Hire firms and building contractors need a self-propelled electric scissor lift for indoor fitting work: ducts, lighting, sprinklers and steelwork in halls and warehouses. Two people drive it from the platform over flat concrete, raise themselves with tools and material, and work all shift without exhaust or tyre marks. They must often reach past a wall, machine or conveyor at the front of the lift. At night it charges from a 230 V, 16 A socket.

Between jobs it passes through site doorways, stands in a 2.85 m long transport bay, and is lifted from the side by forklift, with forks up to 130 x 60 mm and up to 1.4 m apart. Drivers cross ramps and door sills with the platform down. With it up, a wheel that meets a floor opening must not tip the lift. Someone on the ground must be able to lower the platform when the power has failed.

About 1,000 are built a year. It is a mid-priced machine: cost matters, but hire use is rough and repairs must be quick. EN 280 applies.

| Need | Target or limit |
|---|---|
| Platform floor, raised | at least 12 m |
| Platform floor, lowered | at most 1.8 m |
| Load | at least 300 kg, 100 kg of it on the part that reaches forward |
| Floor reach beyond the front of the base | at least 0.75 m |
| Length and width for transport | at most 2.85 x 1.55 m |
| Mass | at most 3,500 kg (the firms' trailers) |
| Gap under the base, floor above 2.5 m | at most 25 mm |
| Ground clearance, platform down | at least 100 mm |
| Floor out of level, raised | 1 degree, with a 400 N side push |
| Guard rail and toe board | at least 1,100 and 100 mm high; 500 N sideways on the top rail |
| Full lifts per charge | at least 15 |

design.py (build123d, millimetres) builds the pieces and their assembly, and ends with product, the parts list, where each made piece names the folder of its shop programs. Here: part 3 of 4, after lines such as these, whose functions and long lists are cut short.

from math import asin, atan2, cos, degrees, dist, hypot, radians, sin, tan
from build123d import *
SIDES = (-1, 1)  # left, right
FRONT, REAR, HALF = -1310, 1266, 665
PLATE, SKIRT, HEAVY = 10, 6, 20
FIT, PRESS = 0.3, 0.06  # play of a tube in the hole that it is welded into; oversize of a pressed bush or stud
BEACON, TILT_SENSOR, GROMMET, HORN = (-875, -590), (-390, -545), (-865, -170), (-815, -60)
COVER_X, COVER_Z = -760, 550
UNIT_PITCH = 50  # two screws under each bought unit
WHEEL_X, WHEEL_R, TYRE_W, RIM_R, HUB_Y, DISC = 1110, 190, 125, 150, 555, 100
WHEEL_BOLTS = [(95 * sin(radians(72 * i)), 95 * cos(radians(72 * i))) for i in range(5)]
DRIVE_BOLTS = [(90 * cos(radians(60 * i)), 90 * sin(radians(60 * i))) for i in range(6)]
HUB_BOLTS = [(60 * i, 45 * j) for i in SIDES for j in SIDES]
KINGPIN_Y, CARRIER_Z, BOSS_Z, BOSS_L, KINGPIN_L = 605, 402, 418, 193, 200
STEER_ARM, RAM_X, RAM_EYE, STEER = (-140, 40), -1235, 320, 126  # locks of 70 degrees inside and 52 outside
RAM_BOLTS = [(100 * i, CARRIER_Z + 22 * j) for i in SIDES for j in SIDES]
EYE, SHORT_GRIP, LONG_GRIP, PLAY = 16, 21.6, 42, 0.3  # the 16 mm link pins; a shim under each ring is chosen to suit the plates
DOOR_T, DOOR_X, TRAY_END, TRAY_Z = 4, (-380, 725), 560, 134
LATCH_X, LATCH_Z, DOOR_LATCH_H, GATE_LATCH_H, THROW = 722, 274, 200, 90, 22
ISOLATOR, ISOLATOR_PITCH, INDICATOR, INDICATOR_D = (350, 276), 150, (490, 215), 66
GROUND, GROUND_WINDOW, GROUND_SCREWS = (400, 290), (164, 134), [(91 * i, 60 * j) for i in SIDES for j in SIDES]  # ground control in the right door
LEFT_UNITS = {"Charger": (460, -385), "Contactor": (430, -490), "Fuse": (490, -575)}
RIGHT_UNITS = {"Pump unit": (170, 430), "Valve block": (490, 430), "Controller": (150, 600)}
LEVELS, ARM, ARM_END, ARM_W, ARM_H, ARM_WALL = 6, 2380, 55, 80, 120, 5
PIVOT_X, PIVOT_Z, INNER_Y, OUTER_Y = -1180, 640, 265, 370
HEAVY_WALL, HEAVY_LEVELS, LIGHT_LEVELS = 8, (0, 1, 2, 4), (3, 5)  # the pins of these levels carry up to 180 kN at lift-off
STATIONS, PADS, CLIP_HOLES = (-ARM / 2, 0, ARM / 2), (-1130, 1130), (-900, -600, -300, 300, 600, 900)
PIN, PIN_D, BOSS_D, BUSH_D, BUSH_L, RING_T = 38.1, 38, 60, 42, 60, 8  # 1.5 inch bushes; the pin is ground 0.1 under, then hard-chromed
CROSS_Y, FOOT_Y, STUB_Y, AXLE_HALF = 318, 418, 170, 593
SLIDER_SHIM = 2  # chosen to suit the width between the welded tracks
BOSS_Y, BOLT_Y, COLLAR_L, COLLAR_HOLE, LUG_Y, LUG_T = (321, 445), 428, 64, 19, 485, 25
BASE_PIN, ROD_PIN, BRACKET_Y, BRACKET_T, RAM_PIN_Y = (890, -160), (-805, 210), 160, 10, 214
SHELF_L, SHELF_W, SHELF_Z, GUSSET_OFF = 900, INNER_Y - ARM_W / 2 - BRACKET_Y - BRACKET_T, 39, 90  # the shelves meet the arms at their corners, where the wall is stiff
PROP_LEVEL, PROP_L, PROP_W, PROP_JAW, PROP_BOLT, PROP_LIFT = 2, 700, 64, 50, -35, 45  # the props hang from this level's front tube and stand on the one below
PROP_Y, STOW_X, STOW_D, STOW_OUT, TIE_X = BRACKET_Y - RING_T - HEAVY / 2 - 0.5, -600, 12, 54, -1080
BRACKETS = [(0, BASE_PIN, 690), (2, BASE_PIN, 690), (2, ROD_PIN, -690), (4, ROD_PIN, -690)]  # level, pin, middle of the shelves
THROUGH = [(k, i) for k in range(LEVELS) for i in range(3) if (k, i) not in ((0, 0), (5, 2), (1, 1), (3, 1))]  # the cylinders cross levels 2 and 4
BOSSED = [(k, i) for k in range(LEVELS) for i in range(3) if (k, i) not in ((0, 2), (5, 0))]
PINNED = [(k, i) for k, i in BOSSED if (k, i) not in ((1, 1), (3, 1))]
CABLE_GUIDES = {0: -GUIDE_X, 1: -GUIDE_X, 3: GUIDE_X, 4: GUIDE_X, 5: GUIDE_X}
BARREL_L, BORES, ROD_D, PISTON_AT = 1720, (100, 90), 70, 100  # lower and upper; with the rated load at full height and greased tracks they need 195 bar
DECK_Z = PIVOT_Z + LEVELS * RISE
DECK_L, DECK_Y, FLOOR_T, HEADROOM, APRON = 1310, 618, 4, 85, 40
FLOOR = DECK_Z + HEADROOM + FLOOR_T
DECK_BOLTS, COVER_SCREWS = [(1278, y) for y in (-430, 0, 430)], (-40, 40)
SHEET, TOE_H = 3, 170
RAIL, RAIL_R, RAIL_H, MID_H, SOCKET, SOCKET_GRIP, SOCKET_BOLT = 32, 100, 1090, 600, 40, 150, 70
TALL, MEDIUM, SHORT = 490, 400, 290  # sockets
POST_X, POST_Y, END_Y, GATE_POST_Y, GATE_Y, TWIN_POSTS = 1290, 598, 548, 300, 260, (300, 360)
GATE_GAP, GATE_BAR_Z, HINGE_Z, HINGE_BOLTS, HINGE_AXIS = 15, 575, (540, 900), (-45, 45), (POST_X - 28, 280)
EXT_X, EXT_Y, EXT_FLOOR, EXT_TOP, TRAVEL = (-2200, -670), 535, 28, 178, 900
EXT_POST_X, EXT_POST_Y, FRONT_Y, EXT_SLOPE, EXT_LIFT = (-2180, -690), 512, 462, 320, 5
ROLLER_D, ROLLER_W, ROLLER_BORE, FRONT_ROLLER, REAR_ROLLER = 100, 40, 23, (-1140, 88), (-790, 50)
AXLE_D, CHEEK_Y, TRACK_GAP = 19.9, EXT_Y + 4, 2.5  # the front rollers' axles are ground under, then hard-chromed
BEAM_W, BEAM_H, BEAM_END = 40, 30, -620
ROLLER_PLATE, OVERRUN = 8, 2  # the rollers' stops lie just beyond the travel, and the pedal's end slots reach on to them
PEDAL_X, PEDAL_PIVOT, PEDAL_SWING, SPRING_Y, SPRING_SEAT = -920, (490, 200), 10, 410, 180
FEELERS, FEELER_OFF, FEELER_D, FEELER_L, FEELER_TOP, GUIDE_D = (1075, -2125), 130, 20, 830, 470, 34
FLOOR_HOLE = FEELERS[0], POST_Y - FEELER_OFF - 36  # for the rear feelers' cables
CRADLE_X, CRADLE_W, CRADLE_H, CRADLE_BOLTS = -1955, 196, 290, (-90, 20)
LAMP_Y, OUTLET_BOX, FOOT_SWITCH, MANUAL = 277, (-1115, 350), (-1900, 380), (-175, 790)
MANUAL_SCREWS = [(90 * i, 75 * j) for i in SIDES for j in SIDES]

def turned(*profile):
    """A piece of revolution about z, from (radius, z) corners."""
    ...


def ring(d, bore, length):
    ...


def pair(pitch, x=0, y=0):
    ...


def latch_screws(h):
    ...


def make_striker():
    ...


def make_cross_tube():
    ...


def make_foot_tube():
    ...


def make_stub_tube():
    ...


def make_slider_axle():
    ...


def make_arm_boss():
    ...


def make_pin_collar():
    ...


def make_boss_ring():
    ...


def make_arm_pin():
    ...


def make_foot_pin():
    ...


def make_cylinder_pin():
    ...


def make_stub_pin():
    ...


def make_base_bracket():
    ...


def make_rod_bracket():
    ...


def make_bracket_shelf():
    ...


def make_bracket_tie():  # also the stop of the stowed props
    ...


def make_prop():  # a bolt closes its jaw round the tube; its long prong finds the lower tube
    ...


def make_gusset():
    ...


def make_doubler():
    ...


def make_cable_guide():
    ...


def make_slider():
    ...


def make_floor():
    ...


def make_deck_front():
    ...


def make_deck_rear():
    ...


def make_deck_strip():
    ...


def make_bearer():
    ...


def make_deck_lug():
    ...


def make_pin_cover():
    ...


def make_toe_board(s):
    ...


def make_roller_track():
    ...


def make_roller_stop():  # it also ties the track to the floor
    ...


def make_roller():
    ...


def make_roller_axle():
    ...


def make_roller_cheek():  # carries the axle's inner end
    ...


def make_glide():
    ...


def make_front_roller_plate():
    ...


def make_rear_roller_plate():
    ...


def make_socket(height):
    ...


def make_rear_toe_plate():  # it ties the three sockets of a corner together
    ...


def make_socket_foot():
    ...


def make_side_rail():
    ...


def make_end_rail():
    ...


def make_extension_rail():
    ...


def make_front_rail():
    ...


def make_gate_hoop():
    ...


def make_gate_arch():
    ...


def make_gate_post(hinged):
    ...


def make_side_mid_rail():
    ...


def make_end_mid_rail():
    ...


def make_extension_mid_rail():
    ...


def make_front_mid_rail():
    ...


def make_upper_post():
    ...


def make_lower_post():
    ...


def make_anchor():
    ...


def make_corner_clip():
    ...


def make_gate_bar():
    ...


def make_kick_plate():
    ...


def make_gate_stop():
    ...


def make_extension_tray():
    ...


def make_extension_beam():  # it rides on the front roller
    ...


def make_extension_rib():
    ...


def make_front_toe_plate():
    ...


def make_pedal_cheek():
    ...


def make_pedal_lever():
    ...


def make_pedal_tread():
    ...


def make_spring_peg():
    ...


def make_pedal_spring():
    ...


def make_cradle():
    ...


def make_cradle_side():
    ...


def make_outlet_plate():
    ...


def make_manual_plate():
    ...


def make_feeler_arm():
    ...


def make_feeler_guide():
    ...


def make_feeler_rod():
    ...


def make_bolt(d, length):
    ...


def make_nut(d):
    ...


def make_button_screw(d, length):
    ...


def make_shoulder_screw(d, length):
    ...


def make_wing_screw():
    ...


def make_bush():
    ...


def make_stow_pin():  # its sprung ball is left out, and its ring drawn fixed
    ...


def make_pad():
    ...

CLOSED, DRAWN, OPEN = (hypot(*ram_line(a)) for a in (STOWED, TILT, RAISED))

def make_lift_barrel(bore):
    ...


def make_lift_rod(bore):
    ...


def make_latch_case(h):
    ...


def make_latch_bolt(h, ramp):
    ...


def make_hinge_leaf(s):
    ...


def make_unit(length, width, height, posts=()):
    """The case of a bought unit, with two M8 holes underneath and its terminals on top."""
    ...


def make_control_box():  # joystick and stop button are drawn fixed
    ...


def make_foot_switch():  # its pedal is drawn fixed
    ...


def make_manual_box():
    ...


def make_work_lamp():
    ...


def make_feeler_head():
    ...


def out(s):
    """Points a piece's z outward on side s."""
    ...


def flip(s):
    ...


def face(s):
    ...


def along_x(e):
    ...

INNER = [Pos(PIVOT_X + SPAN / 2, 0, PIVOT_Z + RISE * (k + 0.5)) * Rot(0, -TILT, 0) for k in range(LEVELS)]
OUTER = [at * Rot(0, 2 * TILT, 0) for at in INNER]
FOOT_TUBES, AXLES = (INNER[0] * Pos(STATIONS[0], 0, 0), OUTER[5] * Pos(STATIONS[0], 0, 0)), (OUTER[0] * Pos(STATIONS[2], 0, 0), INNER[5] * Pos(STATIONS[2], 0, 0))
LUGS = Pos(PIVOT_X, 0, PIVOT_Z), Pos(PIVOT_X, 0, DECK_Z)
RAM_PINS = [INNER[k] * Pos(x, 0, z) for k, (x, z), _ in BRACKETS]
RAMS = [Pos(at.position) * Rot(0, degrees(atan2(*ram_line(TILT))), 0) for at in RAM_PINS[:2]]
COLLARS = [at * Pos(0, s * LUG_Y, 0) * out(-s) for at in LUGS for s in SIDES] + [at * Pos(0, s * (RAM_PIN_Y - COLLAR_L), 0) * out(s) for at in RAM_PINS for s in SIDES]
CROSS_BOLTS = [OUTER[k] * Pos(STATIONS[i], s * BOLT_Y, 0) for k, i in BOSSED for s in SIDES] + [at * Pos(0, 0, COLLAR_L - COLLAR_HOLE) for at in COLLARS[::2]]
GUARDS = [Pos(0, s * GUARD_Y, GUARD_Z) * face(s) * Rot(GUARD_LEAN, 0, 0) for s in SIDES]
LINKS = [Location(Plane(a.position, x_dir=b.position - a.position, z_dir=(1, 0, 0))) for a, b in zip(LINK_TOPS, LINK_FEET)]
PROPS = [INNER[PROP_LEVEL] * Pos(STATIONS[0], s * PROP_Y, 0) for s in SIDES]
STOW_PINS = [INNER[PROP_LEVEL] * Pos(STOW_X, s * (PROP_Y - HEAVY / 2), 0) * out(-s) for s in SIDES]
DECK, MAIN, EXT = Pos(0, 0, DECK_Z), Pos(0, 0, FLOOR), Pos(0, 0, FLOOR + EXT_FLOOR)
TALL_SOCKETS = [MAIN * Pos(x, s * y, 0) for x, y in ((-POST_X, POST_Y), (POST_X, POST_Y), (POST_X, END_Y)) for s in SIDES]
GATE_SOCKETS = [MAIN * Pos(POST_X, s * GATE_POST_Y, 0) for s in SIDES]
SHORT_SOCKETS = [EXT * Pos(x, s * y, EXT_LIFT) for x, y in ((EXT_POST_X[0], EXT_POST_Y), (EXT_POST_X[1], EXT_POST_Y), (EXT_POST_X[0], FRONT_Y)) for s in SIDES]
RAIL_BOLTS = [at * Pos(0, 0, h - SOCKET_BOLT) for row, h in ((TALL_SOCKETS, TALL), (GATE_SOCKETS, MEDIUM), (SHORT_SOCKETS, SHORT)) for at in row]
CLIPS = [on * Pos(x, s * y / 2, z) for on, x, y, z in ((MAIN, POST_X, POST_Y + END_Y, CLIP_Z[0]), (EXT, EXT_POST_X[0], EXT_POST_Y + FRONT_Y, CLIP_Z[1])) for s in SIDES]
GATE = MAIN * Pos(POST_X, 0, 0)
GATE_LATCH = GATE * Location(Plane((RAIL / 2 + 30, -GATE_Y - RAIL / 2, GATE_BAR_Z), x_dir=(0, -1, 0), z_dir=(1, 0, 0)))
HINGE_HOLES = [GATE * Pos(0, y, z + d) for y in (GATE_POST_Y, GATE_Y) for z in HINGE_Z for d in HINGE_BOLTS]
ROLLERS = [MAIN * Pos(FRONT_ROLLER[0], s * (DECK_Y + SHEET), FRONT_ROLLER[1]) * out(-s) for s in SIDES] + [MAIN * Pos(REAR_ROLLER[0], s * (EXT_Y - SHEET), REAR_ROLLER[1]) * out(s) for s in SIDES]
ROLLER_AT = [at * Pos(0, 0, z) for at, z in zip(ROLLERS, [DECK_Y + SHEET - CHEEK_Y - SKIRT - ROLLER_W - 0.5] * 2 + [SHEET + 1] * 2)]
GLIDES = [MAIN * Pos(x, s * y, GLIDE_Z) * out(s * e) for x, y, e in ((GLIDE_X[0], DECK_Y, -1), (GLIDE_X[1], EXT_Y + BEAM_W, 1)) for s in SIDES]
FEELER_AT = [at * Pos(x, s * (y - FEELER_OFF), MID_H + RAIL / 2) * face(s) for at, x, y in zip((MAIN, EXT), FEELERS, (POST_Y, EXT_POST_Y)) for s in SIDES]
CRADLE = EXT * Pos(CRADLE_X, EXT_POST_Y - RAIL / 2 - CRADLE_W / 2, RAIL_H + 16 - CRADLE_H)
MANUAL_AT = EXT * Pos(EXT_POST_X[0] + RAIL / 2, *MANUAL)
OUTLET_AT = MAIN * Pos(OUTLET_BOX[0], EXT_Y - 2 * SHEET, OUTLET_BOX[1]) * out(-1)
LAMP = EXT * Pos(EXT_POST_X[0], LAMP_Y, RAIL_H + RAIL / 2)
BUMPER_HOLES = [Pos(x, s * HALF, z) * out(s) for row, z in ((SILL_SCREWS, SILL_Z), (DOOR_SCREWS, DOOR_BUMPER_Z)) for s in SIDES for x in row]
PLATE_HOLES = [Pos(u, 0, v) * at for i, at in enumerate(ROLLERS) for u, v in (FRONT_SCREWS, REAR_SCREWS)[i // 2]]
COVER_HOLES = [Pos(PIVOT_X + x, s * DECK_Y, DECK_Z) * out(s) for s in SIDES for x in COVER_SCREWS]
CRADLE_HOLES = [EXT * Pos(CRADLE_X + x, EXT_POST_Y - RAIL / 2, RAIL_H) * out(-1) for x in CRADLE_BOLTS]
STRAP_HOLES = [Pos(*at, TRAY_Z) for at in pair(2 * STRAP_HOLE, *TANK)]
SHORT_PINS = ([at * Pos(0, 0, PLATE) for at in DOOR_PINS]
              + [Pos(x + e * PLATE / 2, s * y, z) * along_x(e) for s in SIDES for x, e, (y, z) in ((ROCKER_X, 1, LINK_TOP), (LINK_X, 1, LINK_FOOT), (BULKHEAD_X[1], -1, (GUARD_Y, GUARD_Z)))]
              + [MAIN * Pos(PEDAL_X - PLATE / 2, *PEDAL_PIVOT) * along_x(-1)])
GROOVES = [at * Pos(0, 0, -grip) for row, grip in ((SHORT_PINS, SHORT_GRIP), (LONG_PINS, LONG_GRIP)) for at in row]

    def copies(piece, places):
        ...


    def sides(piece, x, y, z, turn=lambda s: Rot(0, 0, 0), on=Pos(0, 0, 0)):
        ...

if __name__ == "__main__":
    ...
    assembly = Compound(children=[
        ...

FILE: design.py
        *copies(make_cross_tube(), [INNER[k] * Pos(STATIONS[i], -CROSS_Y, 0) * out(1) for k, i in THROUGH]),  # Cross tube
        *copies(make_foot_tube(), [at * Pos(0, -FOOT_Y, 0) * out(1) for at in FOOT_TUBES]),  # Foot tube
        *copies(make_stub_tube(), [INNER[k] * Pos(0, s * STUB_Y, 0) * out(s) for k in (1, 3) for s in SIDES]),  # Stub tube
        *copies(make_slider_axle(), [at * Pos(0, -AXLE_HALF, 0) * out(1) for at in AXLES]),  # Slider axle
        *copies(make_slider(), [Pos(at.position) * Pos(0, s * (AXLE_HALF + SLIDER_SHIM - 39.8), 0) * out(-s) * face(s * e) for at, e in zip(AXLES, (1, -1)) for s in SIDES]),  # Slider
        *copies(ring(BOSS_D, 48, SLIDER_SHIM), [at * Pos(0, s * AXLE_HALF, 0) * out(s) for at in AXLES for s in SIDES]),  # Slider shim
        *copies(make_boss_ring(), [at * Pos(x, s * (INNER_Y + ARM_W / 2), 0) * out(s) for at in INNER for s in SIDES for x in STATIONS]),  # Boss ring
        *copies(make_boss_ring(), [OUTER[k] * Pos(STATIONS[i], s * (OUTER_Y - ARM_W / 2), 0) * out(-s) for k, i in BOSSED for s in SIDES]),  # Boss ring
        *copies(make_boss_ring(), [at * Pos(0, e * (HEAVY / 2 + 0.5), 0) * out(e) for at in PROPS for e in SIDES]),  # Boss ring
        *copies(make_arm_boss(), [OUTER[k] * Pos(STATIONS[i], s * BOSS_Y[0], 0) * out(s) for k, i in BOSSED for s in SIDES]),  # Arm boss
        *copies(make_pin_collar(), COLLARS),  # Pin collar
        *copies(make_bush(), [INNER[k] * Pos(STATIONS[i], s * CROSS_Y, 0) * out(s) for k, i in THROUGH for s in SIDES]),  # Bush
        *copies(make_bush(), [at * Pos(0, s * FOOT_Y, 0) * out(s) for at in FOOT_TUBES for s in SIDES]),  # Bush
        *copies(make_bush(), [INNER[k] * Pos(0, s * y, 0) * out(s * e) for k in (1, 3) for s in SIDES for y, e in ((STUB_Y, -1), (CROSS_Y, 1))]),  # Bush
        *copies(make_arm_pin(), [OUTER[k] * Pos(STATIONS[i], 0, 0) * out(1) for k, i in PINNED]),  # Arm pin
        *copies(make_stub_pin(), [OUTER[k] * out(s) for k in (1, 3) for s in SIDES]),  # Stub pin
        *copies(make_foot_pin(), [at * out(1) for at in LUGS]),  # Foot pin
        *copies(make_cylinder_pin(), [at * out(1) for at in RAM_PINS]),  # Cylinder pin
        *copies(make_bolt(10, 75), [at * Pos(-BOSS_D / 2, 0, 0) * along_x(-1) for at in CROSS_BOLTS]),  # Cross bolt
        *copies(make_nut(10), [at * Pos(BOSS_D / 2, 0, 0) * along_x(1) for at in CROSS_BOLTS]),  # Cross nut
        *copies(make_base_bracket(), [INNER[k] * Pos(0, s * (BRACKET_Y + BRACKET_T / 2), 0) for k, _, _ in BRACKETS[:2] for s in SIDES]),  # Base bracket
        *copies(make_rod_bracket(), [INNER[k] * Pos(0, s * (BRACKET_Y + BRACKET_T / 2), 0) for k, _, _ in BRACKETS[2:] for s in SIDES]),  # Rod bracket
        *copies(make_bracket_shelf(), [INNER[k] * Pos(x, s * (BRACKET_Y + BRACKET_T + SHELF_W / 2), 0) * flip(pin[1]) * Pos(0, 0, e * SHELF_Z) for k, pin, x in BRACKETS for s in SIDES for e in SIDES[pin == ROD_PIN:]]),  # Bracket shelf
        *copies(make_bracket_tie(), [INNER[k] * Pos(TIE_X, 0, PROP_W / 2 + 20) for k, _, _ in BRACKETS[2:]]),  # Bracket tie
        *copies(make_prop(), PROPS),  # Prop
        *copies(make_bolt(8, 110), [at * Pos(PROP_BOLT, 0, PROP_JAW) for at in PROPS]),  # Prop bolt
        *copies(make_nut(8), [at * Pos(PROP_BOLT, 0, -PROP_JAW) * flip(-1) for at in PROPS]),  # Prop nut
        *copies(make_stow_pin(), STOW_PINS),  # Stow pin
        *copies(make_gusset(), [INNER[k] * Pos(x + e * GUSSET_OFF, s * (BRACKET_Y + BRACKET_T), 0) * flip(z) * face(s * z) * Pos(0, 0, SHELF_Z + SKIRT / 2) for k, (x, z), _ in BRACKETS for s in SIDES for e in SIDES]),  # Gusset
        *sides(make_striker(), 750, BRACKET_Y + BRACKET_T, 0, face, INNER[0]),  # Striker
        *copies(make_doubler(), [at * Pos(0, s * y, ARM_H / 2) for at, y in ((INNER[0], INNER_Y), (INNER[2], INNER_Y), (INNER[4], INNER_Y), (OUTER[4], OUTER_Y), (INNER[1] * Rot(0, 180, 0), INNER_Y), (INNER[1], INNER_Y)) for s in SIDES]),  # Doubler
        *copies(make_cable_guide(), [OUTER[k] * Pos(x, OUTER_Y - ARM_W / 2, 0) for k, x in CABLE_GUIDES.items()]),  # Cable guide
        *copies(make_pad(), [at * Pos(x, s * y, ARM_H / 2) for row, y in ((OUTER, OUTER_Y), (INNER[:5], INNER_Y)) for at in row for s in SIDES for x in PADS]),  # Pad
        RAMS[0] * make_lift_barrel(BORES[0]),  # Lift barrel-1
        RAMS[0] * Pos(0, 0, DRAWN) * make_lift_rod(BORES[0]),  # Lift rod-1
        RAMS[1] * make_lift_barrel(BORES[1]),  # Upper barrel-1
        RAMS[1] * Pos(0, 0, DRAWN) * make_lift_rod(BORES[1]),  # Upper rod-1
        DECK * make_floor(),  # Floor-1
        *sides(turned((2.5, -6), (6.5, -6), (6.5, -FLOOR_T), (6, -FLOOR_T), (6, 0), (8, 0), (8, 2), (2.5, 2)), *FLOOR_HOLE, FLOOR),  # Floor grommet
        DECK * make_deck_front(),  # Deck front-1
        DECK * make_deck_rear(),  # Deck rear-1
        DECK * make_deck_strip(),  # Deck strip-1
        *copies(make_button_screw(8, 20), [MAIN * Pos(*at) for at in DECK_BOLTS]),  # Deck screw
        *sides(make_bearer(), 0, 110, HEADROOM - 25, on=DECK),  # Bearer
        *sides(make_deck_lug(), PIVOT_X, LUG_Y - LUG_T / 2, DECK_Z),  # Deck lug
        *sides(make_pin_cover(), PIVOT_X, DECK_Y + SHEET / 2, DECK_Z),  # Pin cover
        MAIN * make_toe_board(-1),  # Left toe board-1
        MAIN * make_toe_board(1),  # Right toe board-1
        *sides(make_roller_track(), 0, DECK_Y - 39, FLOOR + ROLLER_D + TRACK_GAP),  # Roller track
        *copies(make_roller_stop(), [MAIN * Pos(REAR_ROLLER[0] + x, s * 574, 0) for x in (-OVERRUN - (ROLLER_D + HEAVY) / 2, TRAVEL + OVERRUN + (ROLLER_D + HEAVY) / 2) for s in SIDES]),  # Roller stop
        *copies(make_roller(), ROLLER_AT),  # Roller
        *copies(ring(ROLLER_BORE + PRESS, 20, ROLLER_W), ROLLER_AT),  # Roller bush
        *copies(make_roller_axle(), ROLLERS[:2]),  # Roller axle
        *copies(make_button_screw(8, 20), [at * Pos(0, 0, -ROLLER_PLATE) * flip(-1) for at in ROLLERS[:2]]),  # Axle screw
        *copies(ring(25, 20.2, 32), [at * Pos(0, 0, SHEET + 0.2) for at in ROLLERS[:2]]),  # Roller spacer
        *sides(make_roller_cheek(), FRONT_ROLLER[0], CHEEK_Y + SKIRT / 2, FLOOR),  # Roller cheek
        *copies(make_shoulder_screw(20, 45), ROLLERS[2:]),  # Roller screw
        *copies(make_nut(16), [at * Pos(0, 0, -ROLLER_PLATE) * flip(-1) for at in ROLLERS[2:]]),  # Roller nut
        *copies(make_glide(), GLIDES),  # Glide
        *copies(make_button_screw(8, 20), [at * Pos(0, 0, -SHEET) * flip(-1) for at in GLIDES[:2]]),  # Glide screw
        *copies(make_bolt(8, 55), [at * Pos(0, 0, -BEAM_W) * flip(-1) for at in GLIDES[2:]]),  # Glide bolt
        *sides(make_front_roller_plate(), FRONT_ROLLER[0], DECK_Y + SHEET + ROLLER_PLATE / 2, FRONT_ROLLER[1], on=MAIN),  # Front roller plate
        *sides(make_rear_roller_plate(), REAR_ROLLER[0], EXT_Y - SHEET - ROLLER_PLATE / 2, REAR_ROLLER[1], on=MAIN),  # Rear roller plate
        *copies(make_button_screw(6, 20), [at * Pos(0, 0, SHEET) for at in PLATE_HOLES]),  # Plate screw
        *copies(make_button_screw(6, 16), [at * Pos(0, 0, SHEET) for at in COVER_HOLES] + [MANUAL_AT * Pos(SHEET, *at) * along_x(1) for at in MANUAL_SCREWS]),  # Cover screw
        *copies(make_nut(6), [at * Pos(0, 0, -t) * flip(-1) for row, t in ((PLATE_HOLES, ROLLER_PLATE), (COVER_HOLES, FLOOR_T), (BUMPER_HOLES[12:], DOOR_T)) for at in row]),  # Small nut
        *copies(make_socket(TALL), TALL_SOCKETS),  # Tall socket
        *copies(make_socket(MEDIUM), GATE_SOCKETS),  # Gate socket
        *copies(make_socket(SHORT), SHORT_SOCKETS),  # Short socket
        *sides(make_rear_toe_plate(), DECK_L + SHEET / 2, 0, FLOOR, face),  # Rear toe plate
        *sides(make_side_rail(), 0, POST_Y, FLOOR),  # Side rail
        *sides(make_side_mid_rail(), 0, POST_Y, FLOOR + MID_H),  # Side mid rail
        *copies(make_anchor(), [MAIN * Pos(e * (POST_X - RAIL / 2), s * POST_Y, MID_H + RAIL / 2) * face(-e) for s in SIDES for e in SIDES]),  # Anchor
        *copies(make_corner_clip(), [at * Pos(e * RAIL / 2, 0, 0) * along_x(e) for at in CLIPS for e in SIDES]),  # Corner clip
        *copies(make_bolt(8, 55), [at * Pos(-RAIL / 2 - 4, 0, 0) * along_x(-1) for at in CLIPS]),  # Clip bolt
        *copies(make_nut(8), [at * Pos(RAIL / 2 + 4, 0, 0) * along_x(1) for at in CLIPS]),  # Clip nut
        *copies(make_upper_post(), [MAIN * Pos(x, s * POST_Y, 0) for s in SIDES for x in TWIN_POSTS] + [EXT * Pos(-1490, s * EXT_POST_Y, 0) for s in SIDES]),  # Upper post
        *sides(make_end_rail(), POST_X, 0, FLOOR, face),  # End rail
        *sides(make_end_mid_rail(), POST_X, 0, FLOOR + MID_H, face),  # End mid rail
        GATE_SOCKETS[0] * make_gate_post(False),  # Latch post-1
        GATE_SOCKETS[1] * make_gate_post(True),  # Hinge post-1
        *copies(make_bolt(8, 55), [at * Pos(-SOCKET / 2, 0, 0) * along_x(-1) for at in RAIL_BOLTS]),  # Rail bolt
        *copies(make_nut(8), [at * Pos(SOCKET / 2, 0, 0) * along_x(1) for at in RAIL_BOLTS]),  # Lock nut
        *copies(make_nut(8), [DECK * Pos(*at, HEADROOM - 4) * flip(-1) for at in DECK_BOLTS] + [EXT * Pos(CRADLE_X + x, EXT_POST_Y + RAIL / 2, RAIL_H) * out(1) for x in CRADLE_BOLTS]),  # Lock nut
        GATE * make_gate_hoop(),  # Gate hoop-1
        GATE * make_gate_arch(),  # Gate arch-1
        GATE * Pos(1, 0, GATE_BAR_Z) * make_gate_bar(),  # Gate bar-1
        GATE * Pos(RAIL / 2, 0, 0) * make_kick_plate(),  # Kick plate-1
        GATE * Pos(-RAIL / 2, 0, 0) * make_gate_stop(),  # Gate stop-1
        GATE_LATCH * make_latch_case(GATE_LATCH_H),  # Gate latch-1
        GATE_LATCH * make_latch_bolt(GATE_LATCH_H, 1),  # Gate latch bolt-1
        *copies(make_hinge_leaf(1), [MAIN * Pos(*HINGE_AXIS, z) for z in HINGE_Z]),  # Post leaf
        *copies(make_hinge_leaf(-1), [MAIN * Pos(*HINGE_AXIS, z) for z in HINGE_Z]),  # Gate leaf
        *copies(make_bolt(6, 45), [at * Pos(-RAIL / 2 - 4, 0, 0) * along_x(-1) for at in HINGE_HOLES] + [GATE_LATCH * Pos(x, y, -60) * flip(-1) for x, y in latch_screws(GATE_LATCH_H)]),  # Gate bolt
        *copies(make_nut(6), [at * Pos(RAIL / 2, 0, 0) * along_x(1) for at in HINGE_HOLES]),  # Gate nut
        *copies(ring(10, 6.4, RAIL - 2), [at * Pos(-RAIL / 2, 0, 0) * along_x(1) for at in HINGE_HOLES]),  # Hinge sleeve
        *copies(ring(10, 6.4, 28), [GATE_LATCH * Pos(x, y, -58) for x, y in latch_screws(GATE_LATCH_H)]),  # Latch sleeve
        *copies(ring(12, 8.4, RAIL - 2), [at * flip(-1) for at in CRADLE_HOLES + [LAMP]]),  # Rail sleeve
        MAIN * make_extension_tray(),  # Extension tray-1
        *sides(make_extension_beam(), 0, EXT_Y + BEAM_W / 2, FLOOR),  # Extension beam
        *copies(make_extension_rib(), [EXT * Pos(EXT_POST_X[0] + (EXT_POST_X[1] - EXT_POST_X[0]) * i / 4, 0, -SHEET - 10) for i in range(5)]),  # Extension rib
        *copies(make_socket_foot(), [EXT * Pos(x, 0, 0) * face(s) for x in EXT_POST_X for s in SIDES]),  # Socket foot
        MAIN * Pos(EXT_X[0], 0, 0) * make_front_toe_plate(),  # Front toe plate-1

        *sides(make_extension_rail(), 0, EXT_POST_Y, 0, on=EXT),  # Extension rail
        *sides(make_extension_mid_rail(), 0, EXT_POST_Y, MID_H, on=EXT),  # Extension mid rail
        EXT * Pos(EXT_POST_X[0], 0, 0) * make_front_rail(),  # Front rail-1
        EXT * Pos(EXT_POST_X[0], 0, MID_H) * make_front_mid_rail(),  # Front mid rail-1
        *sides(make_lower_post(), EXT_POST_X[0], 255, 0, on=EXT),  # Lower post
        MAIN * Pos(PEDAL_X + PLATE + PLAY, 0, 0) * make_pedal_cheek(),  # Pedal cheek-1
        MAIN * Pos(PEDAL_X, 0, 0) * make_pedal_lever(),  # Pedal lever-1
        MAIN * Pos(PEDAL_X, SPRING_Y - 15, 220) * make_pedal_tread(),  # Pedal tread-1
        EXT * Pos(PEDAL_X, SPRING_Y, 0) * make_spring_peg(),  # Spring peg-1
        EXT * Pos(PEDAL_X, SPRING_Y, 0) * make_pedal_spring(),  # Pedal spring-1
        CRADLE * make_cradle(),  # Cradle-1
        *sides(make_cradle_side(), 0, (CRADLE_W - SHEET) / 2, 0, on=CRADLE),  # Cradle side
        CRADLE * make_control_box(),  # Control box-1
        *copies(make_bolt(8, 45), [at * Pos(0, 0, SHEET) for at in CRADLE_HOLES]),  # Mounting bolt
        LAMP * make_work_lamp(),  # Work lamp-1
        *copies(make_nut(8), [LAMP * Pos(0, 0, -RAIL) * flip(-1), Pos(*HORN, COVER_Z - DOOR_T) * flip(-1)] + [at * Pos(0, 0, 2) for at in STRAP_HOLES]),  # Lock nut
        EXT * Pos(*FOOT_SWITCH) * make_foot_switch(),  # Foot switch-1
        MAIN * Pos(OUTLET_BOX[0], EXT_Y - SHEET, 0) * make_outlet_plate(),  # Outlet plate-1
        OUTLET_AT * make_unit(180, 170, 115),  # Outlet box-1
        MANUAL_AT * make_manual_plate(),  # Manual plate-1
        MANUAL_AT * make_manual_box(),  # Manual box-1
        *copies(make_feeler_arm(), FEELER_AT),  # Feeler arm
        *copies(make_feeler_guide(), [Pos(at.position) * Pos(0, 0, -100) for at in FEELER_AT]),  # Feeler guide
        *copies(make_feeler_rod(), [at * Pos(0, 0, FEELER_TOP) for at in FEELER_AT]),  # Feeler rod
        *copies(make_feeler_head(), [at * Pos(0, 0, FEELER_TOP) for at in FEELER_AT]),  # Feeler head
        *copies(make_wing_screw(), [Pos(at.position) * Pos(FEELER_D / 2 + 16, 0, 130) * along_x(1) for at in FEELER_AT]),  # Wing screw
    ])

    # The pieces
    S235, S355, PAINT = "mild steel S235", "structural steel S355", "light grey paint"
    PITCH = {5: 0.8, 6: 1, 8: 1.25, 10: 1.5, 12: 1.75, 14: 2, 16: 2, 22: 1.5}

    def made(material, finish, names):
        return {name: {"folder": name.lower().replace(" ", "_"), "material": material, "finish": finish} for name in names.split(", ")}

    def bought(name, finish, grams, *threads, material="steel"):
        return {"bought": name, "finish": finish, "grams": grams, "material": material, "threads": [t for row in threads for t in row]}

    def thread(d, start, end, places=((0, 0),), male=False, pitch=None):
        return [{"male": male, "d": d, "pitch": pitch or PITCH[d], "from": [x, y, start], "to": [x, y, end]} for x, y in places]

    def thread_x(d, start, end, places=((0, 0),), male=False):
        return [{"male": male, "d": d, "pitch": PITCH[d], "from": [start, y, z], "to": [end, y, z]} for y, z in places]

    FEET, IN_PANEL, STUDS = thread(8, 0, 16, pair(UNIT_PITCH)), thread(22, 0, -14, male=True), thread(12, DISC, DISC - 25, WHEEL_BOLTS, pitch=1.5)
    RATING = "1500 kg at travel speed, 2200 kg creeping"  # a front wheel carries 1100 kg stowed, 1400 at full height, and 2100 on the permitted slope with a side push
    DRIVE, HUB_UNIT, WHEEL = (f"{name}, {RATING}" for name in ("geared wheel motor 24 V DC 800 W with spring brake", "wheel hub unit with taper roller bearings", "solid non-marking wheel 380 x 125, 5 holes"))
    # If one lowering valve stays shut, that cylinder's own relief valve limits the force that it puts into the arms
    LIFT_RAM, UPPER_RAM = (f"hydraulic cylinder {bore}/{ROD_D} x {OPEN - CLOSED:.0f}, 250 bar, with check valve, lowering valve, 200 bar relief valve and pressure sensor" for bore in BORES)
    STEER_RAM = f"double-rod hydraulic cylinder 50/36 x {2 * STEER}, 180 bar"
    HINGE, DOOR_LATCH, GATE_LOCK = "self-closing spring hinge 130 with stop", "paddle slam latch 200", "paddle slam latch 90"
    pieces = {
        **made(S355, PAINT, "Top plate, Sill, Track, Fork tube, Web, Front bulkhead, Rear bulkhead, Bay wall, Axle plate, Belly plate, Front plate, Rear plate, Front skirt, Rear skirt, "
               "Chassis lug, Door lug, Kingpin boss, Plunger guide, Carrier plate, Carrier leg, Kingpin, Steering link, Door ear, Guard ear, Pivot hub, Strut boss, Inner arm, Outer arm, Heavy inner arm, Heavy outer arm, Cross tube, "
               "Foot tube, Stub tube, Slider axle, Boss ring, Arm boss, Pin collar, Base bracket, Rod bracket, Bracket shelf, Gusset, Doubler, Deck front, Bearer, Deck lug, Roller track, "
               "Roller stop, Front roller plate, Rear roller plate, Pedal cheek, Pedal lever, Stringer, Ladder plate, Kingpin cap"),
        **made(S355, PAINT, "Guard, Guard tube, Fork ear, Guard link, Rocker, Strut post, Bracket tie, Prop, Roller cheek, Extension beam, Tall socket, Anchor"),
        **made(S355, "chrome", "Roller axle"),
        **made(S355, PAINT, "Side rail, Side mid rail, Upper post, End rail, End mid rail, Latch post, Hinge post, Extension rib, Extension rail, Extension mid rail, Front rail, Front mid rail, Lower post"),
        **made(S235, PAINT, "Front cover, Tread, Left door, Right door, Left tray, Right tray, Tray rim, Tray tube, Battery stop, Tank strap, Hatch cover, Striker, Cable guide, Floor, Deck rear, Pin cover, Left toe board, "
               "Right toe board, Deck strip, Corner clip, Counterweight, Gate socket, Short socket, Socket foot, Rear toe plate, Gate hoop, "
               "Gate arch, Gate bar, Kick plate, Gate stop, Extension tray, Front toe plate, "
               "Pedal tread, Spring peg, Cradle, Cradle side, Outlet plate, Manual plate, Feeler arm, Feeler guide"),
        **made("alloy steel 42CrMo4", "chrome", "Arm pin, Stub pin, Foot pin, Cylinder pin"),
        **made("alloy steel 42CrMo4", "zinc steel", "Short pin, Long pin, Plunger"),
        **made(S235, "zinc steel", "Spring guide"),
        **made("aluminium 6061-T6", "aluminium", "Feeler rod"),
        **made("phosphor bronze", "bronze", "Thrust washer"),
        **made("PA6", "white plastic", "Slider, Roller, Glide"),
        **made("HDPE", "grey plastic", "Sill bumper, Door bumper, Tank"),
        **made("stainless steel 304", "stainless steel", "Pedal spring, Plunger spring"),
        **{name: {"bought": size} for name, size in {
            "Bumper screw": "ISO7380 M6x20", "Door bumper screw": "ISO7380 M6x25", "Ladder bolt": "ISO4017 M12x30", "Ladder nut": "ISO7040 M12", "Kingpin bolt": "ISO4017 M12x30",
            "Steering bolt": "ISO4017 M14x30", "Drive bolt": "ISO4017 M10x35", "Hub bolt": "ISO4017 M12x40", "Door screw": "ISO7380 M6x16", "Unit bolt": "ISO4017 M8x16",
            "Strap bolt": "ISO4017 M8x16", "Sensor screw": "ISO7380 M6x12", "Cross bolt": "ISO4017 M10x75", "Cross nut": "ISO7040 M10", "Deck screw": "ISO7380 M8x20",
            "Roller nut": "ISO4032 M16", "Plate screw": "ISO7380 M6x20", "Rail bolt": "ISO4017 M8x55", "Lock nut": "ISO7040 M8", "Gate bolt": "ISO4017 M6x45",
            "Gate nut": "ISO7040 M6", "Mounting bolt": "ISO4017 M8x45", "Spring bolt": "ISO4017 M12x30", "Cover screw": "ISO7380 M6x16", "Small nut": "ISO7040 M6",
            "Earth screw": "ISO7380 M6x10", "Switch nut": "ISO4035 M12x1", "Panel screw": "ISO7380 M6x12", "Weight bolt": "ISO4017 M12x30", "Prop bolt": "ISO4017 M8x110",
            "Prop nut": "ISO7040 M8", "Axle screw": "ISO7380 M8x20", "Glide screw": "ISO7380 M8x20", "Glide bolt": "ISO4017 M8x55", "Clip bolt": "ISO4017 M8x55", "Clip nut": "ISO7040 M8"}.items()},
        "Wheel bolt": bought("hexagon bolt M12 x 1.5 x 30, 10.9", "zinc steel", 42, thread(12, 0, -30, male=True, pitch=1.5)),
        "Roller screw": bought("shoulder screw 20 x 45, M16, ISO 7379, 12.9", "blackened steel", 210, thread(16, 0, -22, male=True)),
        "Strut screw": bought("shoulder screw 8 x 12, M6, ISO 7379, 12.9", "blackened steel", 12, thread(6, 0, -11, male=True)),
        "Wing screw": bought("wing screw M6 x 16, DIN 316, zinc steel", "zinc steel", 11, thread(6, 0, -16, male=True)),
        "Circlip": bought("retaining ring for a 16 mm shaft", "blackened steel", 1, material="spring steel") | {"flexible": True},
        "Bush": bought("flanged composite bush 38.1 x 42 x 60, flange 52", "bronze", 120, material="steel-backed bronze and PTFE"),
        "Kingpin bush": bought("wrapped bronze bush 60 x 65 x 40 with grease pockets", "bronze", 170, material="bronze"),
        "Link bush": bought("wrapped composite bush 16 x 18 x 20", "bronze", 8, material="steel-backed bronze and PTFE"),
        "Roller bush": bought("wrapped composite bush 20 x 23 x 40", "bronze", 30, material="steel-backed bronze and PTFE"),
        "Roller spacer": bought("steel spacer 20.2 x 25 x 32", "zinc steel", 43),
        "Pin shim": bought("shim ring 16 x 22 x 1, DIN 988", "steel", 1.4), "Slider shim": bought("shim ring 48 x 60 x 2, DIN 988", "steel", 16),
        "Grease nipple": bought("grease nipple M6, DIN 71412", "zinc steel", 3, thread(6, 0, -5.5, male=True)),
        "Stow pin": bought("detent pin 12 x 40 with ring", "stainless steel", 57, material="stainless steel"),
        "Strap pad": bought("self-adhesive EPDM foam strip 40 x 10", "black rubber", 12, material="foam"),
        "Bumper sleeve": bought("flanged steel sleeve 6.4 x 8.8 x 10", "zinc steel", 4), "Hinge sleeve": bought("steel spacer 6.4 x 10 x 30", "zinc steel", 11),
        "Latch sleeve": bought("steel spacer 6.4 x 10 x 28", "zinc steel", 10), "Rail sleeve": bought("steel spacer 8.4 x 12 x 30", "zinc steel", 14),
        "Edge trim": bought("oval grommet 160 x 60 for 10 mm plate", "black rubber", 25, material="rubber"),
        "Guard switch": bought("inductive proximity switch M12 x 1 x 50, 6 mm range, 24 V", "chrome", 30, thread(12, 0, -50, male=True, pitch=1), material="brass"),
        "Pad": bought("nylon buffer 44 x 20 with M5 stud", "grey plastic", 34, thread(5, 0, -8, male=True), material="PA6"),
        "Grommet": bought("cable bushing 80", "black rubber", 60, material="rubber"),
        "Floor grommet": bought("grommet for a 12 mm hole", "black rubber", 1, material="rubber"),
        "Rim": bought(WHEEL, PAINT, 9000), "Tyre": bought(WHEEL, "grey rubber", 6500, material="rubber"),
        "Drive": bought(DRIVE, "dark grey paint", 19000, thread(10, 0, 15, DRIVE_BOLTS)), "Drive hub": bought(DRIVE, "dark grey paint", 12000, STUDS),
        "Bearing block": bought(HUB_UNIT, "dark grey paint", 8000, thread(12, -55, -30, HUB_BOLTS)), "Rear hub": bought(HUB_UNIT, PAINT, 11000, STUDS),
        "Lift barrel": bought(LIFT_RAM, PAINT, 45000), "Lift rod": bought(LIFT_RAM, "chrome", 58000),
        "Upper barrel": bought(UPPER_RAM, PAINT, 41000), "Upper rod": bought(UPPER_RAM, "chrome", 57000),
        "Steering barrel": bought(STEER_RAM, "black paint", 6000, thread_x(14, FRONT - RAM_X, FRONT - RAM_X + 22, [(y, z - CARRIER_Z) for y, z in RAM_BOLTS])), "Steering rod": bought(STEER_RAM, "chrome", 5600),
        "Gas strut": bought("8/18 gas spring, 400 N, 285 between its eyes, 100 stroke", "black paint", 190),
        "Door latch": bought(DOOR_LATCH, "black paint", 900, thread(6, 0, -30, latch_screws(DOOR_LATCH_H))), "Door latch bolt": bought(DOOR_LATCH, "dark grey paint", 350),
        "Gate latch": bought(GATE_LOCK, "black paint", 450, thread(6, -30, 0, latch_screws(GATE_LATCH_H))), "Gate latch bolt": bought(GATE_LOCK, "zinc steel", 250),
        "Post leaf": bought(HINGE, "zinc steel", 450), "Gate leaf": bought(HINGE, "zinc steel", 250),
        "Battery": bought("deep-cycle lead-acid battery 6 V 260 Ah", "black plastic", 32000, material="PP"),
        "Isolator": bought("battery isolator switch 24 V 300 A in a recessed dish", "grey plastic", 600, thread(6, 0, -12, pair(ISOLATOR_PITCH)), material="PA6"),
        "Charger": bought("battery charger 230 V to 24 V 30 A", "aluminium", 4000, FEET, material="aluminium"),
        "Contactor": bought("main contactor 300 A with 24 V coil", "black plastic", 700, FEET, material="PA6"),
        "Fuse": bought("fuse box with 275 A main, 40 A charging and 10 A control fuses", "black plastic", 200, FEET, material="PA6"),
        "Pump unit": bought("gear pump 5 cm3 with DC motor 24 V 4500 W", "black paint", 24000, FEET),
        "Valve block": bought("hydraulic manifold with lift and steering valves, 24 V, relief at 210 and 100 bar", "aluminium", 5000, FEET, material="aluminium"),
        "Controller": bought("motor controller 24 V 350 A", "aluminium", 3500, FEET, material="aluminium"),
        "Filler cap": bought("snap-in filler breather 40", "black plastic", 60, material="PA6"),
        "Oil filter": bought("snap-in suction and return filter 40", "black plastic", 300, material="PA6"),
        "Emergency stop": bought("emergency stop button 22 mm, twist release, 2 NC, sealed to IP67 with moulded lead", "red plastic", 50, IN_PANEL, material="PA6"),
        "Alarm": bought("motion alarm 22 mm, 24 V 1 W, potted to IP67 with moulded lead", "black plastic", 40, IN_PANEL, material="PA6"),
        "Ground control": bought("ground control unit 24 V with key (platform, off, ground), emergency stop, enable, raise and lower switches and display", "dark grey plastic", 900,
                                 thread(6, 0, -14, GROUND_SCREWS), material="PA6"),
        "Charge indicator": bought("snap-in battery charge indicator 24 V for a 66 mm hole", "black plastic", 120, material="PA6"),
        "Lowering knob": bought("pull knob, 22 mm, with balance bar and two lined Bowden cables with adjusters", "black plastic", 150, IN_PANEL, material="PA6"),
        "Mains inlet": bought("flanged CEE 7 inlet 230 V 16 A with earth, cap and cord grip, for a 50 mm cut-out", "black plastic", 90, material="PA6"),
        "Panel nut": bought("ring nut M22 x 1.5", "zinc steel", 10, thread(22, 0, 6)),
        "Beacon": bought("LED flashing beacon 24 V 3 W", "clear", 250, material="PC"),
        "Tilt sensor": bought("two-axis tilt sensor 24 V", "grey plastic", 400, material="PA6"),
        "Horn": bought("horn 24 V 30 W", "black paint", 350, thread(8, 0, -15, male=True)),
        "Control box": bought("platform control unit 24 V with joystick and emergency stop", "dark grey plastic", 2200, FEET, material="PA6"),
        "Foot switch": bought("foot switch with guard, 24 V 10 A", PAINT, 1100, FEET, material="aluminium"),
        "Outlet box": bought("socket outlet box 230 V 16 A with RCD", "grey plastic", 900, FEET, material="PC"),
        "Manual box": bought("weatherproof document box", "black plastic", 700, thread_x(6, 0, -14, MANUAL_SCREWS), material="PP"),
        "Work lamp": bought("LED work lamp 24 V 18 W", "white paint", 450, thread(8, 0, -45, male=True), material="aluminium"),
        "Feeler head": bought("overhead contact switch 24 V with 110 mm disc", "grey plastic", 250, thread(10, 0, -15, male=True), material="PA6"),
    }

    # Order of assembly; each step also says which body its copies belong to, and what they are joined to
    UP, DOWN, FORE, AFT, ACROSS = (0, 0, 1), (0, 0, -1), (-1, 0, 0), (1, 0, 0), (0, 1, 0)
    HANDS = [(1, -1, "left", (0, -1, 0)), (2, 1, "right", (0, 1, 0))]  # number of the copy, side, name, outward
    bodies, joins = {"chassis": []}, []

    def n(name, *numbers):
        return [f"{name}-{i}" for i in numbers or (1,)]

    def run(name, i, size, skip=0):
        """The i-th run of that many copies."""
        return n(name, *range(skip + (i - 1) * size + 1, skip + i * size + 1))

    def put(body, names, way=UP, travel=400, **held):
        bodies.setdefault(body, []).extend(names)
        joins.extend([a, b, how] for how, hosts in held.items() for a in names for b in hosts)
        return [{"put": names, "path": way} if isinstance(way[0], tuple) else {"put": names, "from": way, "travel": travel}]

    def unit(body, fixed, moving_body, moving, way, travel=400):
        put(moving_body, moving)
        return [put(body, fixed, way, travel)[0] | {"put": fixed + moving}]

    def group(name, steps, way=UP, travel=400):
        return [{"group": name, "steps": steps}, {"put": ["@" + name], "from": way, "travel": travel}]

    def heading(at, way=UP):
        return [round(v, 6) for v in (at * Pos(*way)).position - at.position]

    def pinned(body, name, i, pin_way=(), shim_way=()):
        """A link pin, its shim and its circlip."""
        j = i if name == "Short pin" else i + len(SHORT_PINS)
        at = GROOVES[j - 1]
        steps = put(body, n(name, i), [tuple(heading(at, (0, 0, 48 if j > i else 28))), *pin_way])
        return steps + put(body, n("Pin shim", j), [tuple(heading(at, (0, 0, -6))), *shim_way]) + put(body, n("Circlip", j), heading(at, DOWN), 6, snap=n(name, i))

    def cross_bolt(body, i, path=None):
        return put(body, n("Cross bolt", i), path or heading(CROSS_BOLTS[i - 1], FORE), 80) + put(body, n("Cross nut", i), heading(CROSS_BOLTS[i - 1], AFT), 20)

    def chassis_frame():
        c, top = "chassis", n("Top plate")
        steps = put(c, top) + put(c, n("Fork tube", 1, 2), DOWN, weld=top) + put(c, n("Web", 1, 2), DOWN, weld=top)
        steps += put(c, n("Front bulkhead") + n("Rear bulkhead"), DOWN, weld=top + n("Web", 1, 2)) + put(c, n("Axle plate", 1, 2), DOWN, weld=top)
        steps += put(c, n("Belly plate"), DOWN, weld=n("Web", 1, 2) + n("Axle plate", 1, 2) + n("Rear bulkhead"))
        steps += put(c, n("Plunger guide", 1, 2), weld=top) + put(c, n("Strut post", 1, 2) + n("Pivot hub", 1, 2), AFT, weld=n("Rear bulkhead"))
        steps += put(c, n("Sill", 1, 2), UP, weld=top) + put(c, n("Front plate"), FORE, weld=top + n("Sill", 1, 2)) + put(c, n("Rear plate"), AFT, weld=top + n("Axle plate", 1, 2))
        steps += put(c, n("Front cover"), weld=top + n("Front plate"))
        for i, s, _, side in HANDS:
            steps += put(c, n("Bay wall", i), side, weld=top + n("Web", i)) + put(c, run("Door lug", i, 2), side, weld=n("Bay wall", i))
            steps += put(c, n("Front skirt", i), side, weld=top + n("Bay wall", i) + n("Front bulkhead")) + put(c, n("Rear skirt", i), side, weld=top + n("Rear bulkhead") + n("Rear plate"))
            steps += put(c, n("Kingpin boss", i), weld=top + n("Sill", i)) + put(c, n("Track", i), weld=n("Sill", i))
            steps += put(c, n("Chassis lug", i), weld=top + n("Sill", i)) + put(c, n("Pin collar", i), side, weld=n("Chassis lug", i))
        for i, _, _, side in HANDS:
            steps += put(c, n("Kingpin bush", i), DOWN, press=n("Kingpin boss", i)) + put(c, n("Kingpin bush", i + 2), press=n("Kingpin boss", i)) + put(c, n("Grease nipple", i), side)
        return steps

    def running_gear():
        steps = unit("chassis", n("Steering barrel"), "steering rod", n("Steering rod"), DOWN) + put("chassis", run("Steering bolt", 1, 4), FORE)
        for i, s, hand, side in HANDS:
            carrier, link, plate = f"{hand} carrier", f"{hand} link", n("Carrier plate", i)
            steps += group(carrier, put(carrier, plate) + put(carrier, n("Kingpin", i), weld=plate) + put(carrier, n("Carrier leg", i), DOWN, weld=plate) + put(carrier, n("Thrust washer", i)), DOWN)
            steps += put(carrier, n("Kingpin cap", i)) + put(carrier, n("Kingpin bolt", i))
            steps += group(link, put(link, n("Steering link", i)) + put(link, run("Link bush", i, 2), press=n("Steering link", i)), side, 500)
            steps += pinned("steering rod", "Long pin", 2 * i - 1) + pinned(carrier, "Long pin", 2 * i)
            steps += unit(carrier, n("Drive", i), f"{hand} front wheel", n("Drive hub", i), side) + put(carrier, run("Drive bolt", i, 6), [(0, -280 * s, 0), (-500, 0, 0)])
            steps += unit("chassis", n("Bearing block", i), f"{hand} rear wheel", n("Rear hub", i), side) + put("chassis", run("Hub bolt", i, 4), [(0, -100 * s, 0), (400, 0, 0)])
            for j, wheel in ((i, f"{hand} front wheel"), (i + 2, f"{hand} rear wheel")):
                steps += put(wheel, n("Rim", j) + n("Tyre", j), side) + put(wheel, run("Wheel bolt", j, 5), side)
        return steps

    def guards():
        steps = []
        for i, s, hand, side in HANDS:
            guard, plunger, rocker, link = (f"{hand} {name}" for name in ("guard", "plunger", "rocker", "guard link"))
            plate, tube, inward = n("Guard", i), n("Guard tube", i), heading(GUARDS[i - 1], (0, -1, 0))
            steps += put("chassis", n("Guard switch", i), AFT, 600) + put("chassis", n("Switch nut", 2 * i - 1), FORE, 40) + put("chassis", n("Switch nut", 2 * i), AFT, 600)
            steps += put(plunger, n("Plunger", i), [(0, 0, -254), (600, 0, 0)])
            steps += [{"group": rocker, "steps": put(rocker, n("Rocker", i)) + put(rocker, n("Strut boss", i), AFT, weld=n("Rocker", i))},
                      {"put": ["@" + rocker], "path": [(0, 0, -70), (0, -30 * s, 0), (600, 0, 0)]}]
            steps += group(f"{hand} spring", put("chassis", n("Spring guide", i)) + put("chassis", n("Plunger spring", i)), AFT, 600) + put("chassis", n("Spring bolt", i), DOWN)
            steps += pinned("chassis", "Long pin", 4 + i) + put(link, n("Guard link", i), heading(LINKS[i - 1], AFT)) + pinned(rocker, "Short pin", 3 * i + 2, shim_way=[(0, 0, -60), (600, 0, 0)])
            steps += group(guard, put(guard, plate) + put(guard, tube, inward, weld=plate) + put(guard, n("Guard ear", i), inward, weld=plate) + put(guard, run("Fork ear", i, 4), inward, weld=plate + tube), DOWN)
            below = heading(GUARDS[i - 1], (0, -80, 0)), (0, 0, -200)
            steps += pinned(guard, "Short pin", 3 * i + 3) + pinned(guard, "Short pin", 3 * i + 4, below) + pinned(guard, "Long pin", 2 * i + 5, below, below) + pinned(guard, "Long pin", 2 * i + 6, below, below)
            steps += put("chassis", n("Gas strut", i), [(40, 0, 0), (0, -180 * s, 0), (600, 0, 0)]) + put(rocker, n("Strut screw", i), AFT, 60) + put("chassis", n("Strut screw", i + 2), AFT, 60)
        return steps

    def door(i, s, hand, side):
        d, skin, tray = f"{hand} door", n(f"{hand.title()} door"), n(f"{hand.title()} tray")
        steps = put(d, tray) + put(d, skin, side, weld=tray) + put(d, n("Tray rim", i), weld=tray) + put(d, run("Door ear", i, 2), FORE, weld=tray)
        steps += put(d, n("Tray tube") + n("Battery stop"), weld=tray) if s < 0 else []
        steps += put(d, n("Door bumper", i), side) + put(d, run("Bumper sleeve", i, 3, 12), side) + put(d, run("Door bumper screw", i, 3), side) + put(d, run("Small nut", i, 3, 20), [(0, -11 * s, 0), (0, 0, 400)])
        if s < 0:
            steps += put(d, n("Isolator"), [(0, 5, 0), (0, 0, 400)]) + put(d, n("Door screw", 9, 10), side) + put(d, n("Charge indicator"), side, snap=skin) + put(d, run("Battery", 1, 4), rests=tray)
        else:
            steps += put(d, n("Tank"), rests=tray) + group("strap", put(d, n("Tank strap")) + put(d, n("Strap pad"), DOWN, glue=n("Tank strap")))
            steps += put(d, n("Strap bolt", 1, 2), DOWN) + put(d, n("Lock nut", 22, 23)) + put(d, n("Filler cap") + n("Oil filter"), snap=n("Tank"))
            steps += put(d, n("Ground control"), [(0, -5, 0), (0, 0, 400)]) + put(d, run("Door screw", 1, 4, 10), side)
        steps += put(d, [f"{name}-1" for name in (LEFT_UNITS if s < 0 else RIGHT_UNITS)]) + put(d, run("Unit bolt", i, 6), DOWN)
        steps = group(d, steps, side, 500) + pinned(d, "Short pin", 2 * i - 1) + pinned(d, "Short pin", 2 * i)
        return steps + unit(d, n("Door latch", i), f"{hand} latch", n("Door latch bolt", i), [(-20, 0, 0), (0, -150 * s, 0), (0, 0, -400)]) + put(d, run("Door screw", i, 4), side)

    def chassis_fittings():
        c = "chassis"
        steps = put(c, n("Emergency stop") + n("Alarm") + n("Lowering knob") + n("Mains inlet"), AFT) + put(c, n("Panel nut", 1, 2), [(-42, 0, 0), (0, 0, -400)]) + put(c, n("Panel nut", 3), [(-42, 0, 0), (0, 0, -150), (200, 0, 0)])
        steps += put(c, n("Panel screw", 1, 2), AFT) + put(c, n("Mains inlet", 2), HANDS[0][3]) + put(c, n("Panel screw", 3, 4), HANDS[0][3]) + put(c, n("Hatch cover")) + put(c, run("Panel screw", 1, 6, 4))
        steps += put(c, n("Beacon") + n("Tilt sensor") + n("Horn")) + put(c, run("Sensor screw", 1, 4)) + put(c, n("Lock nut", 21), [(0, 0, -15), (GROMMET[0] - HORN[0], GROMMET[1] - HORN[1], 0), (0, 0, -520)])
        steps += put(c, n("Grommet"), snap=n("Front cover")) + put(c, n("Earth screw"), [(30, 0, 0), (0, 0, -150), (600, 0, 0)]) + put(c, n("Edge trim", 5), FORE, snap=n("Front bulkhead")) + put(c, n("Edge trim", 6), AFT, snap=n("Rear bulkhead"))
        for i, s, _, side in HANDS:
            steps += put(c, n("Sill bumper", i), side) + put(c, run("Bumper sleeve", i, 6), side) + put(c, run("Bumper screw", i, 6), side) + put(c, n("Edge trim", i, i + 2), side, snap=n("Web", i))
        return steps

    def arms_of(kind, k):
        return run(f"Heavy {kind} arm", HEAVY_LEVELS.index(k) + 1, 2) if k in HEAVY_LEVELS else run(f"{kind.title()} arm", LIGHT_LEVELS.index(k) + 1, 2)

    def slider(body, i, side):
        return put(body, n("Slider shim", i), side) + put(body, n("Slider", i), side)

    def prop(i, s, body):
        at, swing = PROPS[i - 1], 30
        path = [tuple(heading(at * Rot(0, swing, 0), (90, 0, 0))), (0, 0, -150), (-1200, 0, 0)]
        steps = [put(body, n("Prop", i), path)[0] | {"turn": {"at": list(at.position), "axis": ACROSS, "angle": swing}}]
        return steps + put(body, n("Prop bolt", i), heading(at)) + put(body, n("Prop nut", i), heading(at, DOWN)) + put(f"{body} pin", n("Stow pin", i), [(0, -STOW_OUT * s, 0), (0, 0, 600)])

    def inner_frame(k):
        f, arms = f"inner {k + 1}", arms_of("inner", k)
        up, down = heading(INNER[k]), heading(INNER[k], DOWN)
        tubes = [(f"Cross tube-{j + 1}", 2 * j) for j, (level, _) in enumerate(THROUGH) if level == k] + [("Foot tube-1", 28)] * (k == 0)
        through = [t for t, _ in tubes] + n("Slider axle", 2) * (k == 5)
        steps = put(f, through)
        for i, s, _, side in HANDS:
            arm, stub, shelves = arms[i - 1:i], n("Stub tube", k - 1 + i), []
            if k == PROP_LEVEL:
                steps += put(f, run("Boss ring", i, 2, 68), side, weld=through[:1])
            for j, (level, pin, _) in enumerate(BRACKETS):
                if level == k:
                    plate, way = n("Base bracket" if j < 2 else "Rod bracket", j % 2 * 2 + i), up if j > 1 else down
                    own = run("Bracket shelf", 2 * j + i, 2) if j < 2 else n("Bracket shelf", 4 + 2 * j + i)
                    shelves += own
                    steps += put(f, plate, side, weld=n("Cross tube", *[THROUGH.index((k, at)) + 1 for at in ((2,) if j < 2 else (0, 1))])) + put(f, own, side, weld=plate)
                    steps += put(f, run("Gusset", 2 * j + i, 2), way, weld=own[-1:] + plate) + put(f, n("Pin collar", 4 + 2 * j + i), side, weld=plate)
            steps += put(f, arm, side, 500, weld=through + shelves)
            if k in (1, 3):
                steps += put(f, stub, side, weld=arm)
            steps += put(f, run("Boss ring", 2 * k + i, 3), side, weld=arm)
            if k % 2 == 0:
                steps += put(f, n("Doubler", k + i), up, weld=arm)
            if k == 1:
                steps += put(f, n("Doubler", 8 + i), down, weld=arm) + put(f, n("Doubler", 10 + i), up, weld=arm)
            if k == 0:
                steps += put(f, n("Striker", i), down, weld=n("Base bracket", i))
        if k in (2, 4):
            steps += put(f, n("Bracket tie", k // 2), up, weld=run("Rod bracket", k // 2, 2))
        for i, s, _, side in HANDS:
            steps += [step for tube, j in tubes for step in put(f, n("Bush", j + i), side, press=[tube])]
            if k in (1, 3):
                j, stub = 32 + 2 * (k - 2 + i), n("Stub tube", k - 1 + i)
                steps += put(f, n("Bush", j + 1), (0, -s, 0), 100, press=stub) + put(f, n("Bush", j + 2), side, press=stub)
            steps += put(f, run("Pad", 2 * k + i, 2, 24), up) if k < 5 else slider("upper sliders", 2 + i, side)
        if k == 0:
            steps += put(f, n("Tilt sensor", 2), ACROSS, 30) + put(f, n("Sensor screw", 5, 6), [(0, 120, 0), (0, 0, -800)])
        return group(f, steps, UP, 1500)

    def outer_arms(k):
        f, arms, up, steps = f"outer {k + 1}", arms_of("outer", k), heading(OUTER[k]), []
        tie = {0: n("Slider axle"), 5: n("Foot tube", 2)}.get(k)  # the lowest and the highest pair are welded to a tube
        whole = put(f, arms) + put(f, tie, ACROSS, 1300, weld=arms) if tie else []
        trim = []
        for i, s, hand, side in HANDS:
            arm = arms[i - 1:i]
            bosses = [2 * j + i for j, (level, _) in enumerate(BOSSED) if level == k]
            own = put(f, n("Arm boss", *bosses), side, weld=arm)
            own += [step for j in bosses for step in put(f, n("Boss ring", 36 + j), (0, -s, 0), 100, weld=arm + n("Arm boss", j))]
            own += put(f, n("Doubler", 6 + i), up, weld=arm) if k == 4 else []
            own += put(f, n("Cable guide", list(CABLE_GUIDES).index(k) + 1), (0, -1, 0), 100, weld=arm) if s > 0 and k in CABLE_GUIDES else []
            pads = put(f, run("Pad", 2 * k + i, 2), up)
            if tie:
                whole += own
                trim += pads + (put(f, n("Bush", 30 + i), side, press=tie) if k else slider("lower sliders", i, side))
            else:
                steps += group(f"{hand} {f}", put(f, arm) + own + pads, side)
        steps += [{"group": f, "steps": whole + trim}, {"put": ["@" + f], "path": [(-1900, 0, 1900)] if k else [(205, 0, 0), (0, 0, 1500)]}] if tie else []
        if k in (1, 3):
            steps += [step for i, s, _, _ in HANDS for step in put(f, n("Stub pin", k - 1 + i), (0, -s, 0), 285)]
        return steps

    def pin_up(*places):
        steps = []
        for k, i in places:
            if (k, i) in PINNED:
                steps += put(f"outer {k + 1}", n("Arm pin", PINNED.index((k, i)) + 1), ACROSS, 950)
            if (k, i) in BOSSED:
                steps += [step for j in (1, 2) for step in cross_bolt(f"outer {k + 1}", 2 * BOSSED.index((k, i)) + j)]
        return steps

    def ram_pin(j):
        body = f"inner {BRACKETS[j][0] + 1}"
        return put(body, n("Cylinder pin", j + 1), HANDS[0][3], 440) + cross_bolt(body, 35 + j)
